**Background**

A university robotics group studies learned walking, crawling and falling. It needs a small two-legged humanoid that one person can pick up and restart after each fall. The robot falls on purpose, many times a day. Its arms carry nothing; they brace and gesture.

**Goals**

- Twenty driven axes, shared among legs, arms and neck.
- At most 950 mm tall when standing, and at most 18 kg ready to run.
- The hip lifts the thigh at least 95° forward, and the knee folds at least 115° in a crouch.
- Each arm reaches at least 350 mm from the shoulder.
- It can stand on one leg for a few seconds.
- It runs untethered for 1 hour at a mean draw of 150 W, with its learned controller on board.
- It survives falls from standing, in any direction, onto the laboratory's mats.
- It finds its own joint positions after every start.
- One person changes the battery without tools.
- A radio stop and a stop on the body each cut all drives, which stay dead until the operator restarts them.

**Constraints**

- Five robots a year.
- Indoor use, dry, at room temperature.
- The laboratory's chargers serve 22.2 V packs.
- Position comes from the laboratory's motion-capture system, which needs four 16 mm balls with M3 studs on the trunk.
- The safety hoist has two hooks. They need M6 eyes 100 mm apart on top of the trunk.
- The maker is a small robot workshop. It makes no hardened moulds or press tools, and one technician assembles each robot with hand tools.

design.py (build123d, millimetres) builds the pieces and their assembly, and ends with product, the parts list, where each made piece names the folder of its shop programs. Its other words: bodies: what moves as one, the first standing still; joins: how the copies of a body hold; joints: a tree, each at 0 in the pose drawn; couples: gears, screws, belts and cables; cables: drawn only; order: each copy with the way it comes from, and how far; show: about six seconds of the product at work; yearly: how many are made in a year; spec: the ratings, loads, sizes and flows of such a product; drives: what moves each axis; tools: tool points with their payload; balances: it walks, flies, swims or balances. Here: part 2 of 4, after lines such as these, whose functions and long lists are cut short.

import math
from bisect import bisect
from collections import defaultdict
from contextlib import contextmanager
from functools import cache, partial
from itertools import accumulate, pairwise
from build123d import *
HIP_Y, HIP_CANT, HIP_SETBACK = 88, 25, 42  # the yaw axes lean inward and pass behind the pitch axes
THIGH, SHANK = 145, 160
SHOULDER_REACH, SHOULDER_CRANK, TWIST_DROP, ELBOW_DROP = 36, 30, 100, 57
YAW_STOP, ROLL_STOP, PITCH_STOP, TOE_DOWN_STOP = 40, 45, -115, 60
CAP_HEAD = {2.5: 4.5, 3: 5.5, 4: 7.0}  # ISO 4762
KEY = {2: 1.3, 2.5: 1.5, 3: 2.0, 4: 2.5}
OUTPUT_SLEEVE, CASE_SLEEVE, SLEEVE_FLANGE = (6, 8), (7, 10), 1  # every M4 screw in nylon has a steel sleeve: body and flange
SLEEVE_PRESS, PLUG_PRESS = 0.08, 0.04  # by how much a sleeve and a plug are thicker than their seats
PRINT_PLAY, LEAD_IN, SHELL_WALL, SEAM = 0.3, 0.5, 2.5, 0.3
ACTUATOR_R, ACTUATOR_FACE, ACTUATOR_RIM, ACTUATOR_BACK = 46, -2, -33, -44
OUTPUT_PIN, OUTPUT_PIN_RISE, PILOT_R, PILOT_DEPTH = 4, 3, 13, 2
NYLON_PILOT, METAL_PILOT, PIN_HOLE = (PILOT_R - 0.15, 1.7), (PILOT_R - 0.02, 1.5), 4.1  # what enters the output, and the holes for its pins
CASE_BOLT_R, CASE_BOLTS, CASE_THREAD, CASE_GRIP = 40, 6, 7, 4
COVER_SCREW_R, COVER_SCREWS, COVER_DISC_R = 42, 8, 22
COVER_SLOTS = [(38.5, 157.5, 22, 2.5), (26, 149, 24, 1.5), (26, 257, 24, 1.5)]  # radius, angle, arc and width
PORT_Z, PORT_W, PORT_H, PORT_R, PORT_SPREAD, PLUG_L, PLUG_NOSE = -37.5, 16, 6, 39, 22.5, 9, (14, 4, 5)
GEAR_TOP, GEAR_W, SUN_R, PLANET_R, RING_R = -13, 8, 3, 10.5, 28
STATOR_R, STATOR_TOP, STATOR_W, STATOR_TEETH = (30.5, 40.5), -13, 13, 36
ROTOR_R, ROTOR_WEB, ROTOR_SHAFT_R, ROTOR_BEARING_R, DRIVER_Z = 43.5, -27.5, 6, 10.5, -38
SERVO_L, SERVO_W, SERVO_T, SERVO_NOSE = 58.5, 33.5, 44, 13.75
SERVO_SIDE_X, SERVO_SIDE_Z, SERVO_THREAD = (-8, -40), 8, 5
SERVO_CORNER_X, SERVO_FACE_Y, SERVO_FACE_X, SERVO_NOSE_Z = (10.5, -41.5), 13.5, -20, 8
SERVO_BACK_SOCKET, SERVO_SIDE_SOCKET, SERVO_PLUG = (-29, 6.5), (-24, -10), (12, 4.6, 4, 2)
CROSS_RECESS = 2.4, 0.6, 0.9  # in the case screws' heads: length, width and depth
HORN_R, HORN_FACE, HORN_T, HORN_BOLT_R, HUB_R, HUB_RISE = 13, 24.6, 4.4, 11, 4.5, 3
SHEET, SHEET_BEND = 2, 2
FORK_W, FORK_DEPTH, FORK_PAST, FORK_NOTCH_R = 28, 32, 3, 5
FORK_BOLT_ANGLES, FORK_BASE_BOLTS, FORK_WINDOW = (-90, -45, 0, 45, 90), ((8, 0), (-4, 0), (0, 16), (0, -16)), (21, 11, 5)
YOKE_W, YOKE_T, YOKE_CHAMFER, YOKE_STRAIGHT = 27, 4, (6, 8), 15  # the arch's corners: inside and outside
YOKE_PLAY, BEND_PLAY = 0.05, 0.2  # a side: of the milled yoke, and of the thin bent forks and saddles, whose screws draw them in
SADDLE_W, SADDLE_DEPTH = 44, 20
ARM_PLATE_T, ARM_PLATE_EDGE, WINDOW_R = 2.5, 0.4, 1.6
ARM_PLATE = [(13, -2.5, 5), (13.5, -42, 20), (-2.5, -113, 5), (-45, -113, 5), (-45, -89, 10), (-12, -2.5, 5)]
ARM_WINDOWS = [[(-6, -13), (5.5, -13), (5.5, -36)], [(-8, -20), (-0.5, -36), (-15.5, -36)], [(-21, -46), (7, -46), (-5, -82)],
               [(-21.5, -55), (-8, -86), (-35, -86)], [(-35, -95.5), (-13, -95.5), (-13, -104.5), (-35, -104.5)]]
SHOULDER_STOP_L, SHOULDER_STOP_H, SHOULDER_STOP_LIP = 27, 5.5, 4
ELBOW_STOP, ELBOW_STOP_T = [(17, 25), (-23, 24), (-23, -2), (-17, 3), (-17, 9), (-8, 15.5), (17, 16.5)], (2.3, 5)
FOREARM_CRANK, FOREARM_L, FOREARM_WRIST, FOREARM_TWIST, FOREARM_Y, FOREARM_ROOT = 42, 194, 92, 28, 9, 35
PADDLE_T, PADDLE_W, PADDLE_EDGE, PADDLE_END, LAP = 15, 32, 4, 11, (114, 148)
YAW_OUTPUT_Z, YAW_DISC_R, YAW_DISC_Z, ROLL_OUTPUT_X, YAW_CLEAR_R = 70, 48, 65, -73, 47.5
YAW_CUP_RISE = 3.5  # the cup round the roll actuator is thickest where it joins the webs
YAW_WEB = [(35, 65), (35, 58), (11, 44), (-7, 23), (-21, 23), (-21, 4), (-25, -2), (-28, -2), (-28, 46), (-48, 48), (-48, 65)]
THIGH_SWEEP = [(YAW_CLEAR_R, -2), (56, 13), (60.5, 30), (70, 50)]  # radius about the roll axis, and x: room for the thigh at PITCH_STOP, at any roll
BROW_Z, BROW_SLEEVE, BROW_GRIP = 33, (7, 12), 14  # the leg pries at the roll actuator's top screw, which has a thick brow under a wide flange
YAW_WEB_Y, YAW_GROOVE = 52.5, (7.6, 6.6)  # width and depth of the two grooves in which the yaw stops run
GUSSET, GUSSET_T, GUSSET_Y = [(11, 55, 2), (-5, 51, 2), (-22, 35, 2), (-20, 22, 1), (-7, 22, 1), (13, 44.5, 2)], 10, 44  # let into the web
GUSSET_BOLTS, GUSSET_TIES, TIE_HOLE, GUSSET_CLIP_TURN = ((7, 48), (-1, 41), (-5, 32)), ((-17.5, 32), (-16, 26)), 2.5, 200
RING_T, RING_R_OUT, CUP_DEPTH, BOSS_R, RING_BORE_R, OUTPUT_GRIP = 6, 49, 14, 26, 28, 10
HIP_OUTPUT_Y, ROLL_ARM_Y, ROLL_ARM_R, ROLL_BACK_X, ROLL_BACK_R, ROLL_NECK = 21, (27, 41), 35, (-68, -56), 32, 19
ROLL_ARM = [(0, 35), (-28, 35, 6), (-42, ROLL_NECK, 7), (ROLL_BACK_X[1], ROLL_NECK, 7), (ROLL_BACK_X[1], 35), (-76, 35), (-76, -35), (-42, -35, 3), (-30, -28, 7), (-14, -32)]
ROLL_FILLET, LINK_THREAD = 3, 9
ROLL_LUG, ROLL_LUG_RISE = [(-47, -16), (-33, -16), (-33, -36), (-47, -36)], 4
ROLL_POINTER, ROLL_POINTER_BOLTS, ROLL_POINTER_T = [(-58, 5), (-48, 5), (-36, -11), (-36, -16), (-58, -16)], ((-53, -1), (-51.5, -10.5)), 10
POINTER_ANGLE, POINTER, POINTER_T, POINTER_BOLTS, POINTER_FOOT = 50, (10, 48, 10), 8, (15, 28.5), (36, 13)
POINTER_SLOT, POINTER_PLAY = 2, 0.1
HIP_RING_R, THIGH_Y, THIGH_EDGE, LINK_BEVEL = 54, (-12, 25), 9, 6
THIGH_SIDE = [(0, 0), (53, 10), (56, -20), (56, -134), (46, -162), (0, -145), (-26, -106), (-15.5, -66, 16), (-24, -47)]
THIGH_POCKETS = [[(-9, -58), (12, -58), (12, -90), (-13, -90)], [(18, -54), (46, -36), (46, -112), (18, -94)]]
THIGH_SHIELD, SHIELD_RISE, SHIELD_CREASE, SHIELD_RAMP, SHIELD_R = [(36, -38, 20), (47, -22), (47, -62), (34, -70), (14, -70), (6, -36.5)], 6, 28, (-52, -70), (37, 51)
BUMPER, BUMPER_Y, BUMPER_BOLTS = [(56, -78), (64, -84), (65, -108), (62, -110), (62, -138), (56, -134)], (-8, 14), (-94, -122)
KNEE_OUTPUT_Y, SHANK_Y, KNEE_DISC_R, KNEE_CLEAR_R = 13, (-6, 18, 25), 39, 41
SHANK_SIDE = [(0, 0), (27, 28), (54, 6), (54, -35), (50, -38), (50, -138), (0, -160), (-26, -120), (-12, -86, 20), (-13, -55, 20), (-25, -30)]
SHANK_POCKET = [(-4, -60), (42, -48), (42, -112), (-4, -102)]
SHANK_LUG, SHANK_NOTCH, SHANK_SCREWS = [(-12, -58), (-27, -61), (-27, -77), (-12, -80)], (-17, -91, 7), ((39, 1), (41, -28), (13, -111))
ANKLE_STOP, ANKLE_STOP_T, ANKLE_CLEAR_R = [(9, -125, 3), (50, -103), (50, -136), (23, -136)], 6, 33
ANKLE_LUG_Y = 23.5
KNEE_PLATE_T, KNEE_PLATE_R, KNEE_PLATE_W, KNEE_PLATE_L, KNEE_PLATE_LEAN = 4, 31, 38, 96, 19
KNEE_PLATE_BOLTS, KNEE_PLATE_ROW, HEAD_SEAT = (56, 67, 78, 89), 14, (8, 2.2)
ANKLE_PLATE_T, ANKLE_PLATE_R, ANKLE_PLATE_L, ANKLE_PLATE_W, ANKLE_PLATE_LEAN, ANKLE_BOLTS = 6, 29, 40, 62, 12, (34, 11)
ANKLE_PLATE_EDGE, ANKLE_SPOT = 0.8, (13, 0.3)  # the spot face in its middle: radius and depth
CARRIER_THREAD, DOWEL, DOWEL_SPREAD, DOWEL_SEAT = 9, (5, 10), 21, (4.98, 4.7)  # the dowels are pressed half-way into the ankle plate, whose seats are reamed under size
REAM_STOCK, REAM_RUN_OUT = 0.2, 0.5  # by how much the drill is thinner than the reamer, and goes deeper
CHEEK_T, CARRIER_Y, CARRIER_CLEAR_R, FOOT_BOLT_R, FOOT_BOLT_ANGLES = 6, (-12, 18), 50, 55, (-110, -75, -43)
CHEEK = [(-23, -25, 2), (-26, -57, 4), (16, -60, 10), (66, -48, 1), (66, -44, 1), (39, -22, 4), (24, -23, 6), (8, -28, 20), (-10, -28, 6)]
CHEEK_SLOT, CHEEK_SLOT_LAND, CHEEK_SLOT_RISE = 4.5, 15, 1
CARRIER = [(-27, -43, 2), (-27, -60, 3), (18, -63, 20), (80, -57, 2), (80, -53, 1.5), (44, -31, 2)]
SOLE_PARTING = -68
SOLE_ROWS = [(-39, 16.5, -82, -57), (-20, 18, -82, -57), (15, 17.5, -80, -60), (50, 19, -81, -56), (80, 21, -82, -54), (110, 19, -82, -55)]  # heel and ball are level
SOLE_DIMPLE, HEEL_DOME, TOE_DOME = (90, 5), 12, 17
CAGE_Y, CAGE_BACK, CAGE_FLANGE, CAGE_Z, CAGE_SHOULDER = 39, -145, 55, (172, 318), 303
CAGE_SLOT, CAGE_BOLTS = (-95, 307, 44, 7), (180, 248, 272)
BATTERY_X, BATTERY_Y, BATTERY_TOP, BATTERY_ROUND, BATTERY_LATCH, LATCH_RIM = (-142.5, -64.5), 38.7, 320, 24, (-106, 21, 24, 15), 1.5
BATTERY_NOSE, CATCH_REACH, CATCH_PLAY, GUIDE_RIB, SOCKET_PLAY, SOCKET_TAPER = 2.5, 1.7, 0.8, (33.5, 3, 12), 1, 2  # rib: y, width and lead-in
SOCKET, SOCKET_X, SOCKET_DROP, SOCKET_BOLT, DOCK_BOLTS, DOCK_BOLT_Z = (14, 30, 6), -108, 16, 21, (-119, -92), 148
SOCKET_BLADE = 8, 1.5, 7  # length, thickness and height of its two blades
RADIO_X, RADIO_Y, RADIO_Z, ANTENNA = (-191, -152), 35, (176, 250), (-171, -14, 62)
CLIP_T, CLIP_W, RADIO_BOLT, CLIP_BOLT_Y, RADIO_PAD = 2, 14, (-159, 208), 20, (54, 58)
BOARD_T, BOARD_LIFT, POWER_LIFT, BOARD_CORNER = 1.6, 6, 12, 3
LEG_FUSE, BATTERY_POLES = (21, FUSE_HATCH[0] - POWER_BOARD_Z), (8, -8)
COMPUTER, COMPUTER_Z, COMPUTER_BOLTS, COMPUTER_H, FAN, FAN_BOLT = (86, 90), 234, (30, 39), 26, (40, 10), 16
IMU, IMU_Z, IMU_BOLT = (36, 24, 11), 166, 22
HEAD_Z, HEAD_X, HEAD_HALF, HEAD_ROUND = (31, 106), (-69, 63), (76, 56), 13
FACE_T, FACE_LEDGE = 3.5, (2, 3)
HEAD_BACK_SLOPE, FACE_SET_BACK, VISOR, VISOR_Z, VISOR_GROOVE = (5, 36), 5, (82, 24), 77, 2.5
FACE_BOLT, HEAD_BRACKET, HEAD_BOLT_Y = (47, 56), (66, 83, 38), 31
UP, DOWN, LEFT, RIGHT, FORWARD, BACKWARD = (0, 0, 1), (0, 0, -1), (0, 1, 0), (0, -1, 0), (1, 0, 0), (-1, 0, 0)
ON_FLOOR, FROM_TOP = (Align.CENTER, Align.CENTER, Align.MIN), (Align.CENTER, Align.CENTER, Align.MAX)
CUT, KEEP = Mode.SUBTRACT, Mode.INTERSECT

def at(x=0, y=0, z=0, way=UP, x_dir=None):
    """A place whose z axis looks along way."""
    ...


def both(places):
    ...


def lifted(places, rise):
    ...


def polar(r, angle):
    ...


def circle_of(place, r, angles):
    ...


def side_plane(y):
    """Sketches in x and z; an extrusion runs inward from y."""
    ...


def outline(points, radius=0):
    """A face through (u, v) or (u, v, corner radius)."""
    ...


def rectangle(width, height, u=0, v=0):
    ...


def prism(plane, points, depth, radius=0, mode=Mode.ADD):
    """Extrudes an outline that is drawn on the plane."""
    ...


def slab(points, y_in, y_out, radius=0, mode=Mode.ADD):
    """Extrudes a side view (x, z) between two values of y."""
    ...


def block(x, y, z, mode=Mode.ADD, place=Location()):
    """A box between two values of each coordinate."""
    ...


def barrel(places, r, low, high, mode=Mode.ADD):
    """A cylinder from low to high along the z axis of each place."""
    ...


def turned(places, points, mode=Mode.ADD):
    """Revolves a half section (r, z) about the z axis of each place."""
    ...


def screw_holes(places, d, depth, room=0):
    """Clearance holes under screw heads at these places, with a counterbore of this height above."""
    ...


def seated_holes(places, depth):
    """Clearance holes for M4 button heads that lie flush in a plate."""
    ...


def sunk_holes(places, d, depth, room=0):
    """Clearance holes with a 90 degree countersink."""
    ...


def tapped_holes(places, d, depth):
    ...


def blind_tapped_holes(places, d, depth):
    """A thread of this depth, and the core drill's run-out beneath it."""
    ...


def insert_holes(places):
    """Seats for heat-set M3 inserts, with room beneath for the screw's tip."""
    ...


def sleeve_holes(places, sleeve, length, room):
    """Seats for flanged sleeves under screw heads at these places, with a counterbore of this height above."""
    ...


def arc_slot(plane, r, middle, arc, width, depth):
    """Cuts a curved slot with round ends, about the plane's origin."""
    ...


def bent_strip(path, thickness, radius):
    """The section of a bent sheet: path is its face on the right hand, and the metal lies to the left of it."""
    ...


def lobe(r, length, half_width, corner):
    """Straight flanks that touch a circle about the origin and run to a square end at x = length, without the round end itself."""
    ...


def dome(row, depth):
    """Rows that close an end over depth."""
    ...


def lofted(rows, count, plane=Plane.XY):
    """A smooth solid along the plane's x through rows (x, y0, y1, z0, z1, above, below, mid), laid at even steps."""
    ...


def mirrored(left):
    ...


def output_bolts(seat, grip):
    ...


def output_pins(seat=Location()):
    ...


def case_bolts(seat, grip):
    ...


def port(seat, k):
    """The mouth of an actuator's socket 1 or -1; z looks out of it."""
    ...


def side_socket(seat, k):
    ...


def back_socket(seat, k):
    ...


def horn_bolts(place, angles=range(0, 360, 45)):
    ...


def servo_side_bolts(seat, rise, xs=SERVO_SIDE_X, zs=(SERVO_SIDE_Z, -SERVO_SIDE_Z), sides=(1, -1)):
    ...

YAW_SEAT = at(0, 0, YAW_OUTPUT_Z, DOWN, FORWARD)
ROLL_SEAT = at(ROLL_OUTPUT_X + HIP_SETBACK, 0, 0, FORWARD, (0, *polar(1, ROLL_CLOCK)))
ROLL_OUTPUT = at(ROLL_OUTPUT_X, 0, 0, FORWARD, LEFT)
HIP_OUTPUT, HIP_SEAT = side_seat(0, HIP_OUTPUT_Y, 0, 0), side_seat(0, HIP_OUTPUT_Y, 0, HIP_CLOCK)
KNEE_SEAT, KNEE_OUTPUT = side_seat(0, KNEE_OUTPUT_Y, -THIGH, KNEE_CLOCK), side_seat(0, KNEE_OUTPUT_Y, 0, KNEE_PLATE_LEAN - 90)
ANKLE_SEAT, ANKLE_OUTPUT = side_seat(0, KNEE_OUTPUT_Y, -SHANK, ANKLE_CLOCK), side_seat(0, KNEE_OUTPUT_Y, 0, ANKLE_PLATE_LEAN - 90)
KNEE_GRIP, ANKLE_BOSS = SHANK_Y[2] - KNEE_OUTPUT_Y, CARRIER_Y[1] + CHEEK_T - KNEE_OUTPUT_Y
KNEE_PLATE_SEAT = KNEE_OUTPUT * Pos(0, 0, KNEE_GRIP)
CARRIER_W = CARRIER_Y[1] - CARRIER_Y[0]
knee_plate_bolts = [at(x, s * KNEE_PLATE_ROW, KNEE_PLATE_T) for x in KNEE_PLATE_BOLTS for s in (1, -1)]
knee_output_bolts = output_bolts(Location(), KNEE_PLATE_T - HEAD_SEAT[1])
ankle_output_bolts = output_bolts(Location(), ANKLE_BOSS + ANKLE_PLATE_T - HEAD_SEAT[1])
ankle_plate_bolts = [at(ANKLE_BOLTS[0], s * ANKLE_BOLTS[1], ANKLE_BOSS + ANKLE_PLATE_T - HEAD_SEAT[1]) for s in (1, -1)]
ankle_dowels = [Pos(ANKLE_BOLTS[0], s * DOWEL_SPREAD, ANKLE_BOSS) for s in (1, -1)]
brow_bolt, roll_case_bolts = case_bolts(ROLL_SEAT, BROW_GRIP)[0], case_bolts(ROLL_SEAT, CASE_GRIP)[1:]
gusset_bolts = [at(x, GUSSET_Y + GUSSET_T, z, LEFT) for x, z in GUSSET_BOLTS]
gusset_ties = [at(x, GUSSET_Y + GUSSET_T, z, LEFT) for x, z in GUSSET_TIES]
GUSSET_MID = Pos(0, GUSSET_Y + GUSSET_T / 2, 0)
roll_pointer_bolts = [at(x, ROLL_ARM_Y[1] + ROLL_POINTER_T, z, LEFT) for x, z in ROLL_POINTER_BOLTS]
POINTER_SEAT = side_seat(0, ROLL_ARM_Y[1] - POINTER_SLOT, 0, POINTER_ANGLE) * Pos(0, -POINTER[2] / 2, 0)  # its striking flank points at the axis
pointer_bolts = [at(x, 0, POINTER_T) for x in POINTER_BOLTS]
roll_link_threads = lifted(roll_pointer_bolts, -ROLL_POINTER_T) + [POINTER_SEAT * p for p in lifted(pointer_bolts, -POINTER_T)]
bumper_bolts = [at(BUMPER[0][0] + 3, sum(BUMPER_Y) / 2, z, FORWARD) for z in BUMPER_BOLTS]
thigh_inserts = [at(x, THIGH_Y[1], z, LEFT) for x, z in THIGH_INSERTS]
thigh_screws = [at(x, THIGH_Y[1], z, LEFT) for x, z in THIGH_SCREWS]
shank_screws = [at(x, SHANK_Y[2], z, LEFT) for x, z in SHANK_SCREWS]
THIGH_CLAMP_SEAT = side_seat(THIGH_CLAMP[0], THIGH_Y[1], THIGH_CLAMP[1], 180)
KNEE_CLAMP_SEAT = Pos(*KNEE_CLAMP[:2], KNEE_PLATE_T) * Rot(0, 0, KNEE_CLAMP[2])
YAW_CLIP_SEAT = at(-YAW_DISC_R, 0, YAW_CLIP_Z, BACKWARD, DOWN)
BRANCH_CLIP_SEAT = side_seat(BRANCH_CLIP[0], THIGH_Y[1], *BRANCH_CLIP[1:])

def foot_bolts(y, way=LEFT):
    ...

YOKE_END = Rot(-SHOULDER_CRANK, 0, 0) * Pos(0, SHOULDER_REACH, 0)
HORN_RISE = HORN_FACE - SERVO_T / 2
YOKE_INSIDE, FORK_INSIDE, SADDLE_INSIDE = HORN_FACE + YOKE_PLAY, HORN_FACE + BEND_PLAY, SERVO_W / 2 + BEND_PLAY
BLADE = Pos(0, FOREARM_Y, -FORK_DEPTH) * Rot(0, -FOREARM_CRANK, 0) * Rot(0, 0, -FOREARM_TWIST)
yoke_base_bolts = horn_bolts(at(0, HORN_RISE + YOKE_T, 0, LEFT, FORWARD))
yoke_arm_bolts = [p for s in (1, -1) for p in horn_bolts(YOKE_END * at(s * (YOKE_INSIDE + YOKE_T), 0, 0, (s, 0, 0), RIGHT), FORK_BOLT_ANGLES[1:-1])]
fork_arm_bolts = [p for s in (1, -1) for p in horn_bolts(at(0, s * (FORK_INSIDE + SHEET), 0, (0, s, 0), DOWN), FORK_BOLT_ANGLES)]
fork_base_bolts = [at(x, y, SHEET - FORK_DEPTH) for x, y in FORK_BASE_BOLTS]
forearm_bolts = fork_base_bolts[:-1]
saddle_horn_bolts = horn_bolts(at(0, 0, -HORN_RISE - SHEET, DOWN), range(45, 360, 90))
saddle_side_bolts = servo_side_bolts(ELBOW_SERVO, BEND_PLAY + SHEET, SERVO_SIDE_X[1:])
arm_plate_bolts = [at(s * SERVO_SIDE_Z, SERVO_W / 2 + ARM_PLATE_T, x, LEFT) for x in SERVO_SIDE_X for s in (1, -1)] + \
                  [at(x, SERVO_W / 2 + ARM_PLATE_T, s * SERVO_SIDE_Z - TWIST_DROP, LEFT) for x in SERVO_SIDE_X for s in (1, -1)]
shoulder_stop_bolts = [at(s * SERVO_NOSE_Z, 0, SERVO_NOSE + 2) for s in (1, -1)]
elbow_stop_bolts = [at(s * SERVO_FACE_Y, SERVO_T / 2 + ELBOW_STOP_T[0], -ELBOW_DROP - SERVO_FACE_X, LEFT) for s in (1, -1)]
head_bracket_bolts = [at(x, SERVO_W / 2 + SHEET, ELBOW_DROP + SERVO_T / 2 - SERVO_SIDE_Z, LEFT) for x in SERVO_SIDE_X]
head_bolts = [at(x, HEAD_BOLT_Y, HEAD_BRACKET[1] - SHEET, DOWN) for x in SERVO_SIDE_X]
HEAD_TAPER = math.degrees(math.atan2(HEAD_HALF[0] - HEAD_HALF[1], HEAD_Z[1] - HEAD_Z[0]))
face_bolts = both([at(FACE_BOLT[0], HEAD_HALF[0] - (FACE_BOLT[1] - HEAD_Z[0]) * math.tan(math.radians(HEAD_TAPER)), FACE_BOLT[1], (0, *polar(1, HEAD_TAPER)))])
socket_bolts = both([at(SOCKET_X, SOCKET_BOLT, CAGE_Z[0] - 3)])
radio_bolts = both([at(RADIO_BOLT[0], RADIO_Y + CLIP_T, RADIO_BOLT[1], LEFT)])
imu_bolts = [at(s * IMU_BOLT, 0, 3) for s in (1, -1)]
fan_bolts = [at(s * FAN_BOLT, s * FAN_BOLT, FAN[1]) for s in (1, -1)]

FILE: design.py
def make_rotor():
    """The spoked bell with its magnets, the shaft and the sun."""
    rim, low = STATOR_R[1] + 0.5, ROTOR_WEB - 2
    with BuildPart() as rotor:
        turned(Location(), [(0, GEAR_TOP), (SUN_R, GEAR_TOP), (SUN_R, GEAR_TOP - GEAR_W - 1), (ROTOR_SHAFT_R, GEAR_TOP - GEAR_W - 1), (ROTOR_SHAFT_R, ROTOR_WEB), (rim, ROTOR_WEB),
                            (rim, STATOR_TOP - 1), (ROTOR_R, STATOR_TOP - 1), (ROTOR_R, low), (ROTOR_SHAFT_R, low), (ROTOR_SHAFT_R, DRIVER_Z + 2), (0, DRIVER_Z + 2)])
        for k in range(6):
            prism(Plane(Rot(0, 0, 60 * k) * Pos(0, 0, low)), [(12, -3), (33, -14), (33, 14), (12, 3)], 2, mode=CUT)
    return rotor.part


def make_rotor_bearing():
    with BuildPart() as bearing:
        barrel(Location(), ROTOR_BEARING_R, ACTUATOR_RIM - 2.5, ACTUATOR_RIM + 2.5)
        barrel(Location(), ROTOR_SHAFT_R + 0.02, ACTUATOR_BACK, 0, CUT)
    return bearing.part


cover_screws = circle_of(Location(), COVER_SCREW_R, [k * 360 / COVER_SCREWS for k in range(COVER_SCREWS)])


def make_bearing_plate():
    """The rear bearing's plate; the eight cover screws are drawn in one with it"""
    with BuildPart() as plate:
        turned(Location(), [(ROTOR_BEARING_R, ACTUATOR_RIM + 2.5), (ACTUATOR_R - 2, ACTUATOR_RIM + 2.5), (ACTUATOR_R - 2, ACTUATOR_RIM), (ROTOR_BEARING_R + 2, ACTUATOR_RIM),
                            (ROTOR_BEARING_R + 2, ACTUATOR_RIM - 2.5), (ROTOR_BEARING_R, ACTUATOR_RIM - 2.5)])
        turned(cover_screws, [(0, ACTUATOR_RIM), (1.5, ACTUATOR_RIM), (1.5, ACTUATOR_RIM - 3), (2.6, ACTUATOR_RIM - 3), (2.6, ACTUATOR_RIM - 5.5), (0, ACTUATOR_RIM - 5.5)])
    return plate.part


def make_driver_board():
    """The round driver with its encoder chip, six transistors, controller and two sockets."""
    with BuildPart() as board:
        barrel(Location(), 31, DRIVER_Z - BOARD_T, DRIVER_Z)
        block((-2, 2), (-2, 2), (DRIVER_Z, DRIVER_Z + 1))
        block((-5, 5), (-24, -14), (DRIVER_Z - BOARD_T - 1.4, DRIVER_Z))
        for place in circle_of(Location(), 22, range(40, 160, 20)):
            block((-2.2, 2.2), (-2.5, 2.5), (DRIVER_Z - BOARD_T - 1, DRIVER_Z), place=place)
        for k in (1, -1):
            prism(Plane(port(Location(), k)), rectangle(PORT_W, PORT_H), -12)
            prism(Plane(port(Location(), k)), rectangle(*PLUG_NOSE[:2]), -PLUG_NOSE[2], mode=CUT)
    return board.part


def make_actuator_cover():
    with BuildPart() as cover:
        turned(Location(), [(0, ACTUATOR_BACK), (COVER_DISC_R, ACTUATOR_BACK), (COVER_DISC_R, ACTUATOR_BACK + 0.6), (COVER_DISC_R + 1.5, ACTUATOR_BACK + 0.6), (COVER_DISC_R + 1.5, ACTUATOR_BACK),
                            (29, ACTUATOR_BACK), (44, ACTUATOR_RIM - 6), (ACTUATOR_R, ACTUATOR_RIM - 4), (ACTUATOR_R, ACTUATOR_RIM), (37, ACTUATOR_RIM),
                            (37, ACTUATOR_RIM - 6), (28, ACTUATOR_BACK + 2), (0, ACTUATOR_BACK + 2)])
        barrel(cover_screws, 1.5, ACTUATOR_BACK, ACTUATOR_RIM, CUT)
        barrel(cover_screws, 3.4, ACTUATOR_BACK, ACTUATOR_RIM - 3, CUT)
        for r, middle, arc, width in COVER_SLOTS:
            arc_slot(Plane.XY.offset(ACTUATOR_BACK + 1 + max(0, r - 29) / 3), r, middle, arc, width, 5)
        for k in (1, -1):
            prism(Plane(port(Location(), k)).offset(PLUG_L), rectangle(PORT_W, PORT_H), -PLUG_L - 12, mode=CUT)
    return cover.part


def make_actuator_plug():
    with BuildPart() as plug:
        prism(Plane.XY, rectangle(PORT_W - 0.6, PORT_H - 0.6), PLUG_L, 1)
        prism(Plane.XY, rectangle(PLUG_NOSE[0], PLUG_NOSE[1] + PLUG_PRESS), -PLUG_NOSE[2])
    return plug.part


def make_servo_plug():
    width, thickness, depth, rise = SERVO_PLUG
    with BuildPart() as plug:
        prism(Plane.XY.offset(rise), rectangle(width, thickness + PLUG_PRESS), -depth - rise)
    return plug.part


servo_threads = servo_side_bolts(Location(), 0) + [at(SERVO_NOSE, 0, s * SERVO_NOSE_Z, FORWARD) for s in (1, -1)] + \
                [at(SERVO_FACE_X, u * SERVO_FACE_Y, s * SERVO_T / 2, (0, 0, s)) for u in (1, -1) for s in (1, -1)]


def make_servo_case():
    faces = [Location(), Rot(180, 0, 0)]
    with BuildPart() as case:
        with BuildSketch(Plane.XY.offset(-SERVO_T / 2)):
            with Locations((SERVO_NOSE - SERVO_L / 2, 0)):
                RectangleRounded(SERVO_L, SERVO_W, 2)
        extrude(amount=SERVO_T)
        turned(faces, [(0, 12), (5, 12), (5, HORN_FACE - HORN_T - 0.3), (HORN_R + 0.3, HORN_FACE - HORN_T - 0.3), (HORN_R + 0.3, HORN_FACE), (0, HORN_FACE)], CUT)
        corners = [f * Pos(x, s * SERVO_FACE_Y) for f in faces for x in SERVO_CORNER_X for s in (1, -1)]
        turned(corners, [(1.9, SERVO_T / 2 - 0.2), (1.9, SERVO_T / 2 - 1.5), (2.4, SERVO_T / 2 - 1.5), (2.4, SERVO_T / 2), (0, SERVO_T / 2), (0, SERVO_T / 2 - 0.2)], CUT)
        with Locations(*(corner * Pos(0, 0, SERVO_T / 2) * Rot(0, 0, turn) for corner in corners for turn in (45, 135))):
            Box(*CROSS_RECESS, align=FROM_TOP, mode=CUT)
        tapped_holes(servo_threads, 2.5, SERVO_THREAD)
        for socket in (f(Location(), k) for f in (back_socket, side_socket) for k in (1, -1)):  # for four-pole plugs at 2.5 pitch
            prism(Plane(socket), rectangle(*SERVO_PLUG[:2]), -SERVO_PLUG[2], mode=CUT)
    return case.part


def make_horn():
    """The output horn on its shaft; the ball-bearing idler has the same outside."""
    low, top = HORN_FACE - HORN_T, HORN_FACE + HUB_RISE
    with BuildPart() as horn:
        turned(Location(), [(0, 12.05), (4.97, 12.05), (4.97, low), (HORN_R, low), (HORN_R, HORN_FACE - LEAD_IN), (HORN_R - LEAD_IN, HORN_FACE), (HUB_R, HORN_FACE), (HUB_R, top - LEAD_IN), (HUB_R - LEAD_IN, top),
                            (2.6, top), (2.6, top - 1.5), (0, top - 1.5)])
        with BuildSketch(Plane.XY.offset(top)):  # the key socket of its centre screw
            RegularPolygon(KEY[4] / 2, 6, major_radius=False)
        extrude(amount=-HUB_RISE, mode=CUT)
        tapped_holes(horn_bolts(Pos(0, 0, HORN_FACE)), 2.5, HORN_T)
    return horn.part


def socket_blades(play=0, mode=Mode.ADD):
    length, thickness, height = SOCKET_BLADE
    for y in BATTERY_POLES:
        prism(Plane.XY.offset(CAGE_Z[0] + SOCKET[2]), rectangle(length + 2 * play, thickness + 2 * play, SOCKET_X, y), height, mode=mode)


def make_battery():
    """A slide-in pack with four lamps on its top. Two finger latches draw its catches back; they are drawn in one with the case"""
    (back, front), (x, y, length, width) = BATTERY_X, BATTERY_LATCH
    with BuildPart() as battery:
        slab([(back, CAGE_Z[0]), (front, CAGE_Z[0]), (front, BATTERY_TOP, 5), (back, BATTERY_TOP, BATTERY_ROUND)], -BATTERY_Y, BATTERY_Y)
        prism(Plane.XY, rectangle(front - back, 2 * BATTERY_Y, (front + back) / 2), BATTERY_TOP, 3, KEEP)
        chamfer(battery.faces().sort_by(Axis.Z)[0].edges(), BATTERY_NOSE)
        low, high = CAGE_SLOT[1] - CAGE_SLOT[3] / 2, CAGE_SLOT[1] + CAGE_SLOT[3] / 2 - CATCH_PLAY
        for s in (1, -1):
            with BuildSketch(Plane.XY.offset(BATTERY_TOP)):
                with Locations((x, s * y)):
                    RectangleRounded(length, width, 2)
            extrude(amount=-9, mode=CUT)
            prism(Plane.XY.offset(BATTERY_TOP), rectangle(length + 2 * LATCH_RIM, width + 2 * LATCH_RIM, x, s * y), -1, 2 + LATCH_RIM, CUT)
            block((x - length / 2 + 2, x + length / 2 - 2), (s * (y - width / 2), s * (y - width / 2 + 4)), (BATTERY_TOP - 9, BATTERY_TOP - 1))
            catch = [(s * BATTERY_Y, low - 1), (s * CAGE_Y, low), (s * (CAGE_Y + CATCH_REACH), high - 1), (s * (CAGE_Y + CATCH_REACH), high), (s * BATTERY_Y, high)]
            prism(Plane.YZ.offset(CAGE_SLOT[0] - 16), catch, 22)
        barrel([Pos(x - 12 + 8 * k, 0, BATTERY_TOP) for k in range(4)], 1.3, -1, 0, CUT)
        prism(Plane.XY.offset(CAGE_Z[0]), rectangle(SOCKET[0] + 2 * SOCKET_PLAY, SOCKET[1] + 2 * SOCKET_PLAY, SOCKET_X), SOCKET[2] + SOCKET_PLAY, mode=CUT)
        socket_blades(SOCKET_PLAY, CUT)
    return battery.part


def make_battery_socket():
    """Its blades float, and its tapered nose has more play in the pack than the pack has in the cage, so the cage takes every knock."""
    with BuildPart() as socket:
        block((-SOCKET[0] / 2, SOCKET[0] / 2), (-SOCKET[1] / 2, SOCKET[1] / 2), (-SOCKET_DROP, SOCKET[2]), place=Pos(SOCKET_X, 0, CAGE_Z[0]))
        chamfer(socket.faces().sort_by(Axis.Z)[-1].edges(), SOCKET_TAPER)
        socket_blades()
        block((-5, 5), (-SOCKET_BOLT - 4, SOCKET_BOLT + 4), (-6, -3), place=Pos(SOCKET_X, 0, CAGE_Z[0]))
        screw_holes(socket_bolts, 3, 3)
    return socket.part


def make_radio():
    x, y, length = ANTENNA
    with BuildPart() as radio:
        with BuildSketch(Plane.YZ.offset(RADIO_X[0])):
            with Locations((0, sum(RADIO_Z) / 2)):
                RectangleRounded(2 * RADIO_Y, RADIO_Z[1] - RADIO_Z[0], 5)
        extrude(amount=RADIO_X[1] - RADIO_X[0])
        fillet(radio.edges().filter_by(Axis.X, reverse=True), 2)
        turned(Pos(x, y, RADIO_Z[1]), [(0, 0), (5.5, 0), (5.5, 12), (4.3, length - 14), (5.5, length - 12), (5.5, length, 1.5), (3, length), (3, length - 1), (0, length - 1)])
        tapped_holes(lifted(radio_bolts, -CLIP_T), 3, 6)
    return radio.part


def make_computer():
    """A single-board computer on its four posts, with port stacks along its lower edge and a finned sink."""
    posts = [Pos(u * COMPUTER_BOLTS[0], v * COMPUTER_BOLTS[1]) for u in (1, -1) for v in (1, -1)]
    top = BOARD_LIFT + BOARD_T
    with BuildPart() as computer:
        barrel(posts, 3, 0, BOARD_LIFT)
        block((-COMPUTER[0] / 2, COMPUTER[0] / 2), (-COMPUTER[1] / 2, COMPUTER[1] / 2), (BOARD_LIFT, top))
        block((-36, 36), (-24, 36), (top, COMPUTER_H))
        for x in (*range(-32, -19, 4), *range(-12, 13, 4), *range(20, 33, 4)):
            block((x - 1.2, x + 1.2), (-24, 36), (top + 5, COMPUTER_H), CUT)
        for x in (-17, 0, 17):
            block((x - 7, x + 7), (-COMPUTER[1] / 2, -28), (top, top + 14))
        tapped_holes([p * Rot(180, 0, 0) for p in posts], 3, BOARD_LIFT)
        tapped_holes(lifted(fan_bolts, COMPUTER_H - FAN[1]), 3, 7)
    return computer.part


def make_fan():
    side, thickness = FAN
    with BuildPart() as fan:
        with BuildSketch():
            RectangleRounded(side, side, 3)
            Circle(side / 2 - 1.5, mode=CUT)
            Circle(9)
            with PolarLocations(13.5, 7):
                Rectangle(12, 1.2, rotation=20)
        extrude(amount=thickness)
        screw_holes(fan_bolts, 3, thickness)
    return fan.part


def make_inertial_unit():
    with BuildPart() as unit:
        block((-IMU[0] / 2, IMU[0] / 2), (-IMU[1] / 2, IMU[1] / 2), (0, IMU[2]))
        block((-IMU_BOLT - 4, IMU_BOLT + 4), (-6, 6), (0, 3))
        screw_holes(imu_bolts, 3, 3)
    return unit.part


# ======== Legs

def case_ring(seat, r):
    """A ring that bears on an actuator's face, with a cup round its housing."""
    barrel(seat, r, ACTUATOR_FACE - CUP_DEPTH, ACTUATOR_FACE + RING_T)


def case_seat(seat, room=0, bolts=()):
    """Room for an actuator behind its ring, the bore for its output, and seats for these of its screws, or for all six."""
    r, mouth = ACTUATOR_R + PRINT_PLAY, ACTUATOR_FACE - CUP_DEPTH
    turned(seat, [(0, RING_T), (RING_BORE_R, RING_T), (RING_BORE_R, ACTUATOR_FACE), (r, ACTUATOR_FACE), (r, mouth + LEAD_IN), (r + LEAD_IN, mouth), (r + LEAD_IN, ACTUATOR_BACK - 2), (0, ACTUATOR_BACK - 2)], CUT)
    sleeve_holes(bolts or case_bolts(seat, CASE_GRIP), CASE_SLEEVE, CASE_GRIP, RING_T - CASE_GRIP + room)


def output_boss(seat, height, pilot=NYLON_PILOT):
    """A boss on an actuator's output, with a pilot that enters its recess."""
    r, low = pilot[0], -pilot[1]
    turned(seat, [(0, low), (r - LEAD_IN, low), (r, low + LEAD_IN), (r, 0), (BOSS_R, 0), (BOSS_R, height), (0, height)])


def output_holes(seat, grip, room=0):
    """Holes in nylon for an output's pins, and for the sleeves of its screws."""
    sleeve_holes(output_bolts(seat, grip), OUTPUT_SLEEVE, grip, room)
    barrel(output_pins(seat), (OUTPUT_PIN + PRINT_PLAY) / 2, 0, OUTPUT_PIN_RISE + 1, CUT)


def make_yaw_link():
    """A disc on the yaw output that carries the roll actuator behind the hip, braced by a web on each side."""
    axis, ring_face = at(0, 0, 0, FORWARD), ROLL_OUTPUT_X + HIP_SETBACK + ACTUATOR_FACE + RING_T
    with BuildPart() as link:
        slab(YAW_WEB, -YAW_WEB_Y, YAW_WEB_Y)
        plan = Plane.XY.offset(YAW_DISC_Z)
        prism(plan, [(YAW_DISC_R, YAW_WEB_Y, YAW_DISC_R - 1), (-YAW_DISC_R, YAW_WEB_Y, 24), (-YAW_DISC_R, -YAW_WEB_Y, 24), (YAW_DISC_R, -YAW_WEB_Y, YAW_DISC_R - 1)], -YAW_DISC_Z, mode=KEEP)
        with BuildPart(mode=CUT):
            turned(axis, [(0, ring_face), (YAW_CLEAR_R, ring_face), *THIGH_SWEEP, (0, THIGH_SWEEP[-1][1])])
            brow_face = brow_bolt.position.X - SLEEVE_FLANGE
            block((ring_face, brow_face), (-YAW_WEB_Y, YAW_WEB_Y), (BROW_Z, YAW_DISC_Z), CUT)
        case_ring(Pos(0, 0, YAW_CUP_RISE) * ROLL_SEAT, RING_R_OUT + YAW_CUP_RISE)
        output_boss(YAW_SEAT, YAW_OUTPUT_Z - YAW_DISC_Z + 1)
        case_seat(ROLL_SEAT, room=30, bolts=roll_case_bolts)
        sleeve_holes([brow_bolt], BROW_SLEEVE, BROW_GRIP, room=0)
        output_holes(YAW_SEAT, OUTPUT_GRIP, room=45)
        slack = math.degrees((YAW_GROOVE[0] - CAP_HEAD[4]) / CASE_BOLT_R)
        for middle in (90, 270):
            arc_slot(plan, CASE_BOLT_R, middle, 2 * YAW_STOP - slack, *YAW_GROOVE)
        seat = Face(outline(GUSSET).outer_wire().offset_2d(PRINT_PLAY / 2))
        for y in (GUSSET_Y + GUSSET_T, -GUSSET_Y):
            extrude(side_plane(y) * seat, GUSSET_T, dir=RIGHT, mode=CUT)
        barrel(both(lifted(gusset_bolts, -GUSSET_T)), 1.25, -7, 0, CUT)  # pilot holes for thread-forming screws
        insert_holes([YAW_CLIP_SEAT])
    return link.part


gusset_holes, gusset_tie_holes = ([GUSSET_MID.inverse() * p for p in row] for row in (gusset_bolts, gusset_ties))


def make_hip_gusset():
    """Braces each web of the yaw link. The foot of the outer one is the roll axis's stop, and the walls of its seat take the blow."""
    with BuildPart() as gusset:
        slab(GUSSET, -GUSSET_T / 2, GUSSET_T / 2)
        screw_holes(gusset_holes, 3, GUSSET_T)
        tapped_holes(gusset_tie_holes[:1], 3, GUSSET_T)
        barrel(gusset_tie_holes[1:], TIE_HOLE / 2, -GUSSET_T, 0, CUT)
    return gusset.part


def roll_link_side():
    """The roll link's outline, seen from the side."""
    with BuildSketch() as side:
        add(outline(ROLL_ARM))
        Circle(ROLL_ARM_R)
    return side.face()


def roll_link_back():
    """Its outline from behind: a disc that narrows to the arm's neck."""
    with BuildSketch() as back:
        add(outline(lobe(ROLL_BACK_R, ROLL_ARM_Y[1] + 1, ROLL_NECK, 0)))
        Circle(ROLL_BACK_R)
    return back.face()

def pointer_slot():
    """The outline of the slot that takes the hip pointer's side load."""
    start, end, width = POINTER
    return outline(rectangle(end - start + 7, width + POINTER_PLAY, (start + end) / 2), 3.2)


@cache
def make_roll_link_left():
    """An aluminium angle from the roll output round to the outer face of the hip pitch actuator: the whole leg hangs on it."""
    (inner, outer), (rear, corner), top = ROLL_ARM_Y, ROLL_BACK_X, ROLL_ARM_Y[1] + ROLL_LUG_RISE
    span, nose = 2 * ROLL_ARM_R + 10, ROLL_ARM_R + 1
    with BuildPart() as link:
        prism(Plane.XY.offset(-span / 2), [(rear, -nose), (corner, -nose), (corner, inner, ROLL_FILLET), (nose, inner), (nose, outer), (rear, outer)], span)
        slab(ROLL_LUG, outer, top)
        extrude(side_plane(top) * roll_link_side(), top + nose, dir=RIGHT, mode=KEEP)
        with BuildSketch(Plane.YZ.offset(rear)):
            Rectangle(2 * span, span)
            add(roll_link_back(), mode=CUT)
        extrude(amount=ROLL_LUG[0][0] - rear, mode=CUT)
        output_boss(ROLL_OUTPUT, rear - ROLL_OUTPUT_X, METAL_PILOT)
        output_boss(HIP_OUTPUT, inner - HIP_OUTPUT_Y, METAL_PILOT)
        for seat, face in ((ROLL_OUTPUT, corner - ROLL_OUTPUT_X), (HIP_OUTPUT, outer - HIP_OUTPUT_Y)):
            screw_holes(output_bolts(seat, OUTPUT_GRIP), 4, OUTPUT_GRIP, room=face - OUTPUT_GRIP)
            barrel(output_pins(seat), PIN_HOLE / 2, 0, OUTPUT_PIN_RISE + 1, CUT)
        extrude(Plane(POINTER_SEAT) * pointer_slot(), POINTER_SLOT, dir=LEFT, mode=CUT)
        blind_tapped_holes(roll_link_threads, 3, LINK_THREAD)
    return link.part


def make_roll_link_right():
    return mirrored(make_roll_link_left())


@cache
def make_roll_pointer_left():
    """Stands on the roll link's lug, and meets the gusset's foot at ROLL_STOP, where the axis is zeroed. Its thickness is"""
    with BuildPart() as pointer:
        slab(ROLL_POINTER, ROLL_ARM_Y[1], ROLL_ARM_Y[1] + ROLL_POINTER_T, 1.5)
        sunk_holes(roll_pointer_bolts, 3, ROLL_POINTER_T)
    return pointer.part


def make_roll_pointer_right():
    return mirrored(make_roll_pointer_left())


def make_hip_pointer():
    """Its foot reaches down beside the roll link and meets the thigh's shield at PITCH_STOP, where the axis is zeroed."""
    (start, end, width), (heel, drop) = POINTER, POINTER_FOOT
    with BuildPart() as pointer:
        slab([(start, 0), (heel, 0), (heel, -drop), (end, -drop), (end, POINTER_T), (start, POINTER_T)], -width / 2, width / 2)
        sunk_holes(pointer_bolts, 3, POINTER_T)
    return pointer.part


def plug_holes(places):
    """Holes that small screws close until pads are fitted. Their use is"""
    sunk_holes(places, 2, 1.4)
    barrel(places, 0.85, -6.5, 0, CUT)


def bevel_back(link):
    """Bevels the rear edge of a link's outer face, between its two joints."""
    chamfer([e for e in link.faces().sort_by(Axis.Y)[-1].edges() if e.bounding_box().max.X < -1], LINK_BEVEL)


@cache
def make_thigh_left():
    """Holds the hip pitch and the knee actuator side by side; ribbed and open toward the other leg."""
    (inner, outer), front = THIGH_Y, BUMPER[0][0]
    with BuildPart() as thigh:
        slab(THIGH_SIDE, inner, outer)
        bevel_back(thigh)
        prism(Plane.XY.offset(60), [(front, outer, THIGH_EDGE), (-60, outer), (-60, inner), (front, inner, 4)], -THIGH - 120, mode=KEEP)
        barrel(at(0, 0, 0, LEFT), HIP_RING_R, HIP_OUTPUT_Y + ACTUATOR_FACE - CUP_DEPTH, outer)
        ring_top = KNEE_OUTPUT_Y + ACTUATOR_FACE + RING_T
        barrel(at(0, 0, -THIGH, LEFT), KNEE_CLEAR_R, ring_top, outer, CUT)
        slab([(0, -THIGH), (26, 31 - THIGH), (60, 9 - THIGH), (60, -THIGH - 40), (-60, -THIGH - 40), (-60, 76 - THIGH), (-6, 45 - THIGH)], ring_top, outer, mode=CUT)
        case_ring(KNEE_SEAT, RING_R_OUT)
        case_seat(HIP_SEAT)
        case_seat(KNEE_SEAT, room=10)
        for pocket in THIGH_POCKETS:
            slab(pocket, inner, outer - 9, 3, CUT)
        with BuildPart():  # a shield that slopes to the front and to the knee; its upper flank is the hip's forward stop
            top, (high, low) = outer + SHIELD_RISE, SHIELD_RAMP
            slab([*(polar(r, POINTER_ANGLE + PITCH_STOP) for r in SHIELD_R), *THIGH_SHIELD], outer, top)
            split(bisect_by=Plane((SHIELD_CREASE, top, 0), z_dir=(SHIELD_RISE, front - THIGH_EDGE - SHIELD_CREASE, 0)), keep=Keep.BOTTOM)
            split(bisect_by=Plane((0, top, high), z_dir=(0, high - low, -SHIELD_RISE)), keep=Keep.BOTTOM)
        plug_holes(thigh_screws)
        insert_holes(thigh_inserts + [THIGH_CLAMP_SEAT, BRANCH_CLIP_SEAT] + lifted(bumper_bolts, -3))
    return thigh.part


def make_thigh_right():
    return mirrored(make_thigh_left())


def make_knee_bumper():
    """The pad that takes a landing on the knee."""
    half = (BUMPER_Y[1] - BUMPER_Y[0]) / 2
    with BuildPart() as bumper:
        slab(BUMPER, -half, half)
        screw_holes([Pos(0, -sum(BUMPER_Y) / 2) * p for p in bumper_bolts], 3, 3, room=8)
    return bumper.part


@cache
def make_shank_left():
    """A disc on the knee's output, a pocketed beam, and a cup for the ankle actuator."""
    inner, step, outer = SHANK_Y
    knee, ankle, ring_top = at(0, 0, 0, LEFT), at(0, 0, -SHANK, LEFT), KNEE_OUTPUT_Y + ACTUATOR_FACE + RING_T
    with BuildPart() as shank:
        slab(SHANK_SIDE, inner, outer)
        bevel_back(shank)
        slab(SHANK_LUG, inner, 10, 1.5)
        barrel(knee, RING_R_OUT + 1.5, inner, step, CUT)
        block((0, 70), (inner, step), (-26, 40), CUT)
        barrel(knee, KNEE_DISC_R, step, outer)
        output_boss(KNEE_OUTPUT, step - KNEE_OUTPUT_Y)
        slab(ANKLE_STOP, outer, outer + ANKLE_STOP_T)
        barrel(ankle, ANKLE_CLEAR_R, ring_top, outer + ANKLE_STOP_T, CUT)
        slab([(0, -SHANK), (22, 23 - SHANK), (60, 23 - SHANK), (60, -SHANK - 10), (-40, -SHANK - 10), (-40, 30 - SHANK)], ring_top, outer + ANKLE_STOP_T, mode=CUT)
        case_ring(ANKLE_SEAT, RING_R_OUT)
        with BuildSketch(side_plane(ANKLE_LUG_Y).shift_origin((0, ANKLE_LUG_Y, -SHANK))):  # a lug that meets the cheek's rear edge squarely at TOE_DOWN_STOP
            high, low = (Vector(*p[:2]).rotate(Axis.Z, -TOE_DOWN_STOP) for p in CHEEK[:2])
            add(outline([(high.X, high.Y), (low.X, low.Y), (-RING_R_OUT, RING_R_OUT), (-18, 45), (-12, 20)]))
            Circle(RING_R_OUT, mode=KEEP)
            Circle(ANKLE_CLEAR_R, mode=CUT)
        extrude(amount=ANKLE_LUG_Y - ring_top)
        case_seat(ANKLE_SEAT, room=16)
        output_holes(KNEE_OUTPUT, KNEE_GRIP)
        slab(SHANK_POCKET, inner, outer - 10, 3, CUT)
        barrel(at(SHANK_NOTCH[0], 0, SHANK_NOTCH[1], LEFT), SHANK_NOTCH[2], inner, outer, CUT)  # way for the ankle's leads
        plug_holes(shank_screws)
        barrel([KNEE_PLATE_SEAT * p for p in lifted(knee_plate_bolts, -KNEE_PLATE_T)], 1.05, -8.5, 0, CUT)  # pilot holes for thread-forming screws
        insert_holes([KNEE_PLATE_SEAT * KNEE_CLAMP_SEAT * Pos(0, 0, -KNEE_PLATE_T)])
    return shank.part


def make_shank_right():
    return mirrored(make_shank_left())


def make_knee_plate():
    with BuildPart() as plate:
        with BuildSketch() as face:
            Circle(KNEE_PLATE_R)
            add(outline([(0, -KNEE_PLATE_W / 2), (KNEE_PLATE_L, -KNEE_PLATE_W / 2, 4), (KNEE_PLATE_L, KNEE_PLATE_W / 2, 4), (0, KNEE_PLATE_W / 2)]))
            fillet([v for v in face.vertices() if 0 < v.X < KNEE_PLATE_R], 5)
        extrude(amount=KNEE_PLATE_T)
        seated_holes(knee_output_bolts, KNEE_PLATE_T)
        screw_holes([KNEE_CLAMP_SEAT], 3, KNEE_PLATE_T)
        sunk_holes(knee_plate_bolts, 2.5, KNEE_PLATE_T)
    return plate.part


def make_ankle_plate():
    """The plate on the ankle's output, with a boss that reaches in through the shank's ring."""
    top = ANKLE_BOSS + ANKLE_PLATE_T
    with BuildPart() as plate:
        with BuildSketch(Plane.XY.offset(ANKLE_BOSS)):
            Circle(ANKLE_PLATE_R)
            add(outline(lobe(ANKLE_PLATE_R, ANKLE_PLATE_L, ANKLE_PLATE_W / 2, 10)))
        extrude(amount=ANKLE_PLATE_T)
        chamfer(plate.faces().sort_by(Axis.Z)[-1].edges(), ANKLE_PLATE_EDGE)
        barrel(Location(), ANKLE_SPOT[0], top - ANKLE_SPOT[1], top, CUT)
        barrel(Location(), BOSS_R, 0, ANKLE_BOSS)
        barrel(Location(), METAL_PILOT[0], -METAL_PILOT[1], 0)
        seated_holes(ankle_output_bolts + ankle_plate_bolts, top)
        barrel(output_pins(), PIN_HOLE / 2, 0, OUTPUT_PIN_RISE + 1, CUT)
        barrel(ankle_dowels, (DOWEL[0] - REAM_STOCK) / 2, 0, DOWEL_SEAT[1] + REAM_RUN_OUT, CUT)
        barrel(ankle_dowels, DOWEL_SEAT[0] / 2, 0, DOWEL_SEAT[1], CUT)
    return plate.part


cheek_threads, cheek_dowels = ([Pos(0, -CARRIER_Y[1] - CHEEK_T / 2) * ANKLE_OUTPUT * p for p in row]
                               for row in (lifted(ankle_plate_bolts, HEAD_SEAT[1] - ANKLE_PLATE_T), ankle_dowels))


def make_foot_cheek():
    """Ties the ankle plate to the side of the foot carrier; two dowels take the ankle's torque from the plate."""
    with BuildPart() as cheek:
        slab(CHEEK, -CHEEK_T / 2, CHEEK_T / 2)
        screw_holes(foot_bolts(CHEEK_T / 2), 4, CHEEK_T)
        for a, b in pairwise(p.position for p in foot_bolts(CHEEK_T / 2)):
            prism(Plane((a + b) / 2, b - a, RIGHT), rectangle((b - a).length - CHEEK_SLOT_LAND, CHEEK_SLOT, 0, CHEEK_SLOT_RISE), CHEEK_T, CHEEK_SLOT / 2, CUT)
        tapped_holes(cheek_threads, 4, CHEEK_T)
        barrel(cheek_dowels, DOWEL[0] / 2, -CHEEK_T, 0, CUT)  # reamed H7
    return cheek.part


@cache
def make_foot_carrier():
    """A wedge under the ankle actuator; it is tapped from both sides and fits either foot."""
    with BuildPart() as carrier:
        with BuildSketch(side_plane(CARRIER_W / 2)) as face:
            add(outline(CARRIER + [(0, -20)]))
            Circle(CARRIER_CLEAR_R, mode=CUT)
        extrude(amount=CARRIER_W)
        blind_tapped_holes(both(foot_bolts(CARRIER_W / 2)), 4, CARRIER_THREAD)
    return carrier.part


@cache
def make_sole():
    """Urethane foam, rounded across so that the foot rolls sideways, with a bed for the carrier."""
    rows = [(x, -half, half, low, top, 5, 2.5, SOLE_PARTING) for x, half, low, top in SOLE_ROWS]
    with BuildPart() as sole:
        add(lofted(dome(rows[0], HEEL_DOME) + rows[1:-1] + dome(rows[-1], -TOE_DOME)[::-1], 30))
        bed = [(CARRIER[1][0], -30), *CARRIER[1:4], (CARRIER[3][0], -30)]
        slab(bed, -CARRIER_W / 2 - 12, CARRIER_W / 2 + 12, mode=CUT)
        turned(Pos(SOLE_DIMPLE[0], 0, SOLE_ROWS[-2][3]), [(0, -4), (SOLE_DIMPLE[1], -4), (SOLE_DIMPLE[1] + 1, 2), (0, 2)], CUT)
    return sole.part


# ======== Arms and neck

YOKE_FLOOR, YOKE_TIP, YOKE_OUTSIDE = HORN_RISE + YOKE_T, SHOULDER_REACH + YOKE_W / 2, YOKE_INSIDE + YOKE_T


def yoke_end(along, across, radius=0):
    """A corner (y, z) of the yoke's cranked arm, from the roll axis."""
    return (*tuple((YOKE_END * Pos(0, along, across)).position)[1:], radius)


YOKE_SIDE = [(HORN_RISE, -YOKE_W / 2), (YOKE_STRAIGHT, -YOKE_W / 2, 7), yoke_end(-11, -YOKE_W / 2, 4), yoke_end(FORK_PAST, -YOKE_W / 2, 2), yoke_end(FORK_PAST, YOKE_W / 2, 2),
             (YOKE_FLOOR, YOKE_W / 2), (HORN_RISE, YOKE_W / 2)]
YOKE_NOTCH = [yoke_end(-FORK_NOTCH_R, s * FORK_NOTCH_R, FORK_NOTCH_R) for s in (1, -1)] + [yoke_end(YOKE_W / 2, s * FORK_NOTCH_R, FORK_NOTCH_R) for s in (-1, 1)]


def make_shoulder_yoke():
    """A faceted arch on the pitch servo's horn; its arms are cranked down to the horn and idler of the roll servo."""
    inside, outside = YOKE_CHAMFER
    half = [(YOKE_INSIDE - inside, YOKE_FLOOR), (YOKE_INSIDE, YOKE_FLOOR + inside), (YOKE_INSIDE, YOKE_TIP), (YOKE_OUTSIDE, YOKE_TIP), (YOKE_OUTSIDE, HORN_RISE + outside),
            (YOKE_OUTSIDE - outside, HORN_RISE)]
    with BuildPart() as yoke:
        prism(Plane.YZ.offset(-YOKE_OUTSIDE), YOKE_SIDE, 2 * YOKE_OUTSIDE)
        prism(Plane.YZ.offset(-YOKE_OUTSIDE), YOKE_NOTCH, 2 * YOKE_OUTSIDE, mode=CUT)
        prism(Plane.XY.offset(YOKE_W), half + [(-x, y) for x, y in half[::-1]], -3 * YOKE_W, mode=KEEP)
        barrel(at(0, 0, 0, LEFT), HUB_R + YOKE_PLAY, 0, YOKE_FLOOR, CUT)
        screw_holes(yoke_base_bolts + yoke_arm_bolts, 2.5, YOKE_T)
    return yoke.part


@cache
def make_arm_plate_left():
    """The outer plate of the left upper arm, and the inner one of the right."""
    with BuildPart() as plate:
        with BuildSketch(side_plane(SERVO_W / 2 + ARM_PLATE_T)):
            add(outline(ARM_PLATE))
            add([outline(window, WINDOW_R) for window in ARM_WINDOWS], mode=CUT)
        extrude(amount=ARM_PLATE_T)
        chamfer(plate.faces().sort_by(Axis.Y)[-1].edges(), ARM_PLATE_EDGE)
        sunk_holes(arm_plate_bolts, 2.5, ARM_PLATE_T)
    return plate.part


def make_arm_plate_right():
    return mirrored(make_arm_plate_left())


@cache
def make_shoulder_stop_left():
    """A cap on the roll servo's nose; it meets the heads of the yoke's screws some 17 degrees past the controller's limit."""
    side, top = SERVO_W / 2, SERVO_NOSE + SHOULDER_STOP_H
    with BuildPart() as stop:
        prism(Plane.YZ.offset(-SHOULDER_STOP_L / 2), [(-5, SERVO_NOSE), (side, SERVO_NOSE), (side, SERVO_NOSE - SHOULDER_STOP_LIP), (side + 3, SERVO_NOSE - SHOULDER_STOP_LIP),
                                                  (side + 3, top, 3), (-5, top)], SHOULDER_STOP_L)
        screw_holes(shoulder_stop_bolts, 2.5, 2, room=SHOULDER_STOP_H)
    return stop.part


def make_shoulder_stop_right():
    return mirrored(make_shoulder_stop_left())


SADDLE_PATH = [(-SADDLE_INSIDE, -HORN_RISE - SADDLE_DEPTH), (-SADDLE_INSIDE, -HORN_RISE - SHEET), (SADDLE_INSIDE, -HORN_RISE - SHEET), (SADDLE_INSIDE, -HORN_RISE - SADDLE_DEPTH)]


def make_servo_saddle():
    """Hangs a servo by its tail from the horn of another: at each elbow and in the neck. The case's round corners lead it in."""
    with BuildPart() as saddle:
        slab(bent_strip(SADDLE_PATH, SHEET, SHEET_BEND), -SADDLE_W / 2, SADDLE_W / 2)
        barrel(Location(), HUB_R + 0.15, -SADDLE_DEPTH, 0, CUT)
        screw_holes(saddle_horn_bolts + saddle_side_bolts, 2.5, SHEET)
    return saddle.part


FORK_PATH = [(FORK_INSIDE, FORK_PAST), (FORK_INSIDE, SHEET - FORK_DEPTH), (-FORK_INSIDE, SHEET - FORK_DEPTH), (-FORK_INSIDE, FORK_PAST)]


def make_hinge_fork():
    """A fork on a servo's horn and idler, whose chamfered rims lead it in: at each elbow and under the neck."""
    drop, width, height = FORK_WINDOW
    with BuildPart() as fork:
        prism(Plane.YZ.offset(-FORK_W / 2), bent_strip(FORK_PATH, SHEET, SHEET_BEND), FORK_W)
        notch = [(-FORK_NOTCH_R, -FORK_NOTCH_R, FORK_NOTCH_R), (FORK_NOTCH_R, -FORK_NOTCH_R, FORK_NOTCH_R), (FORK_NOTCH_R, FORK_PAST + 1), (-FORK_NOTCH_R, FORK_PAST + 1)]
        slab(notch, -FORK_DEPTH, FORK_DEPTH, mode=CUT)
        slab(rectangle(width, height, 0, -drop), -FORK_DEPTH, FORK_DEPTH, 1, CUT)
        screw_holes(fork_arm_bolts, 2.5, SHEET)
        screw_holes(fork_base_bolts, 3, SHEET)
    return fork.part


@cache
def make_elbow_stop_left():
    """A hook beside the idler that stops the fork some 5 degrees past the straight arm."""
    with BuildPart() as stop:
        slab([(x, z - ELBOW_DROP) for x, z in ELBOW_STOP], SERVO_T / 2, SERVO_T / 2 + ELBOW_STOP_T[1], 0.5)
        block((-SERVO_W / 2, SERVO_W), (SERVO_T / 2 + ELBOW_STOP_T[0], SERVO_T), (-2 * ELBOW_DROP, 0), CUT)
        sunk_holes(elbow_stop_bolts, 2.5, ELBOW_STOP_T[0])
    return stop.part


def make_elbow_stop_right():
    return mirrored(make_elbow_stop_left())


def paddle(tip_side, gap):
    """The flat blade on one side of its stepped lap."""
    start, end = LAP
    step = [(-PADDLE_T, -start + gap), (gap, -start - 3 + gap), (gap, -end + 3 + gap), (PADDLE_T, -end + gap)]
    far = -FOREARM_L - 1 if tip_side else 0
    with BuildPart() as blade:
        prism(Plane.YZ.offset(-PADDLE_T / 2), [(-PADDLE_W / 2, -FOREARM_WRIST), (-PADDLE_W / 2, -FOREARM_L, PADDLE_END), (PADDLE_W / 2, -FOREARM_L, PADDLE_END), (PADDLE_W / 2, -FOREARM_WRIST)], PADDLE_T)
        fillet([e for e in blade.edges() if abs(e.center().X) > PADDLE_T / 2 - 0.01 and e.center().Z < -FOREARM_WRIST - 1], PADDLE_EDGE)
        slab(step + [(PADDLE_T, far), (-PADDLE_T, far)], -PADDLE_W, PADDLE_W, mode=KEEP)
    return blade.part.moved(BLADE)


@cache
def make_forearm_left():
    """Runs forward from the fork, and twists from its broad root into the blade."""
    root = Pos(0, 0, -FORK_DEPTH) * outline(rectangle(FORK_W, FOREARM_ROOT, 0, FOREARM_Y), 1.5)
    wrist = BLADE * Pos(0, 0, -FOREARM_WRIST) * outline(rectangle(PADDLE_T, PADDLE_W), PADDLE_EDGE)
    with BuildPart() as forearm:
        loft([root, wrist], ruled=True)
        add(paddle(False, 0))
        insert_holes(lifted(forearm_bolts, -SHEET))
    return forearm.part


def make_forearm_right():
    return mirrored(make_forearm_left())


@cache
def make_paddle_tip():
    """The end of the blade, lapped and bonded to the forearm."""
    with BuildPart() as tip:
        add(paddle(True, -0.1).moved(BLADE.inverse()))
    return tip.part


HEAD_BRACKET_PATH = [(SERVO_W / 2 + SHEET, HEAD_BRACKET[0]), (SERVO_W / 2 + SHEET, HEAD_BRACKET[1] - SHEET), (HEAD_BRACKET[2], HEAD_BRACKET[1] - SHEET)]
HEAD_BRACKET_MID = Pos(sum(SERVO_SIDE_X) / 2, 0, 0)


def make_head_bracket():
    """An angle on each side of the neck's yaw servo."""
    length = SERVO_SIDE_X[0] - SERVO_SIDE_X[1] + 10
    with BuildPart() as bracket:
        prism(Plane.YZ.offset(SERVO_SIDE_X[1] - 5), bent_strip(HEAD_BRACKET_PATH, SHEET, SHEET_BEND), length)
        screw_holes(head_bracket_bolts, 2.5, SHEET)
        screw_holes(head_bolts, 3, SHEET)
    return bracket.part


def head_outline(inset, bottom):
    """The front view of the head, drawn in by inset and carried down to z = bottom."""
    slope, top = math.tan(math.radians(HEAD_TAPER)), HEAD_Z[1] - inset
    half = lambda z: HEAD_HALF[0] - (z - HEAD_Z[0]) * slope - inset * math.hypot(1, slope)
    return [(-half(bottom), bottom), (half(bottom), bottom), (half(top), top, HEAD_ROUND - inset), (-half(top), top, HEAD_ROUND - inset)]


def head_body(inset):
    (back, front), (lean, height), past = HEAD_X, HEAD_BACK_SLOPE, bool(inset)
    with BuildPart() as body:
        prism(Plane.YZ.offset(back + inset), head_outline(inset, HEAD_Z[0] - past), front - back - inset + past)
        split(bisect_by=Plane((back + inset, 0, HEAD_Z[1] - height), z_dir=(height, 0, -lean)))
        rear = [e for e in body.edges() if e.bounding_box().max.X < back + lean + inset + 1 and e.center().Z > HEAD_Z[0] + 1
                and not (abs(e.center().Z - HEAD_Z[1] + height) < 0.01 and abs(e.center().Y) < 1)]
        fillet(rear, 7 - inset)
    return body.part


def make_head_shell():
    """A hood, open below and in front, on four posts; a ledge backs the face plate."""
    (width, depth), ledge = FACE_LEDGE, Plane.YZ.offset(HEAD_X[1] - FACE_SET_BACK - FACE_T)
    with BuildPart() as head:
        add(head_body(0))
        with BuildPart(mode=CUT):
            add(head_body(SHELL_WALL))
            with BuildSketch(ledge):
                add(outline(head_outline(0, HEAD_Z[0] - 2)))
                add(outline(head_outline(SHELL_WALL + width, HEAD_Z[0] - 2)), mode=CUT)
                with Locations((0, FACE_BOLT[1])):
                    Rectangle(2 * HEAD_HALF[0], 14, mode=CUT)
            extrude(amount=-depth, mode=CUT)
        posts = lifted(both(head_bolts), -SHEET)
        barrel(posts, 5, HEAD_BRACKET[1] - HEAD_Z[1] + 1, 0)
        insert_holes(posts)
        sunk_holes(face_bolts, 3, SHELL_WALL + 1)
    return head.part
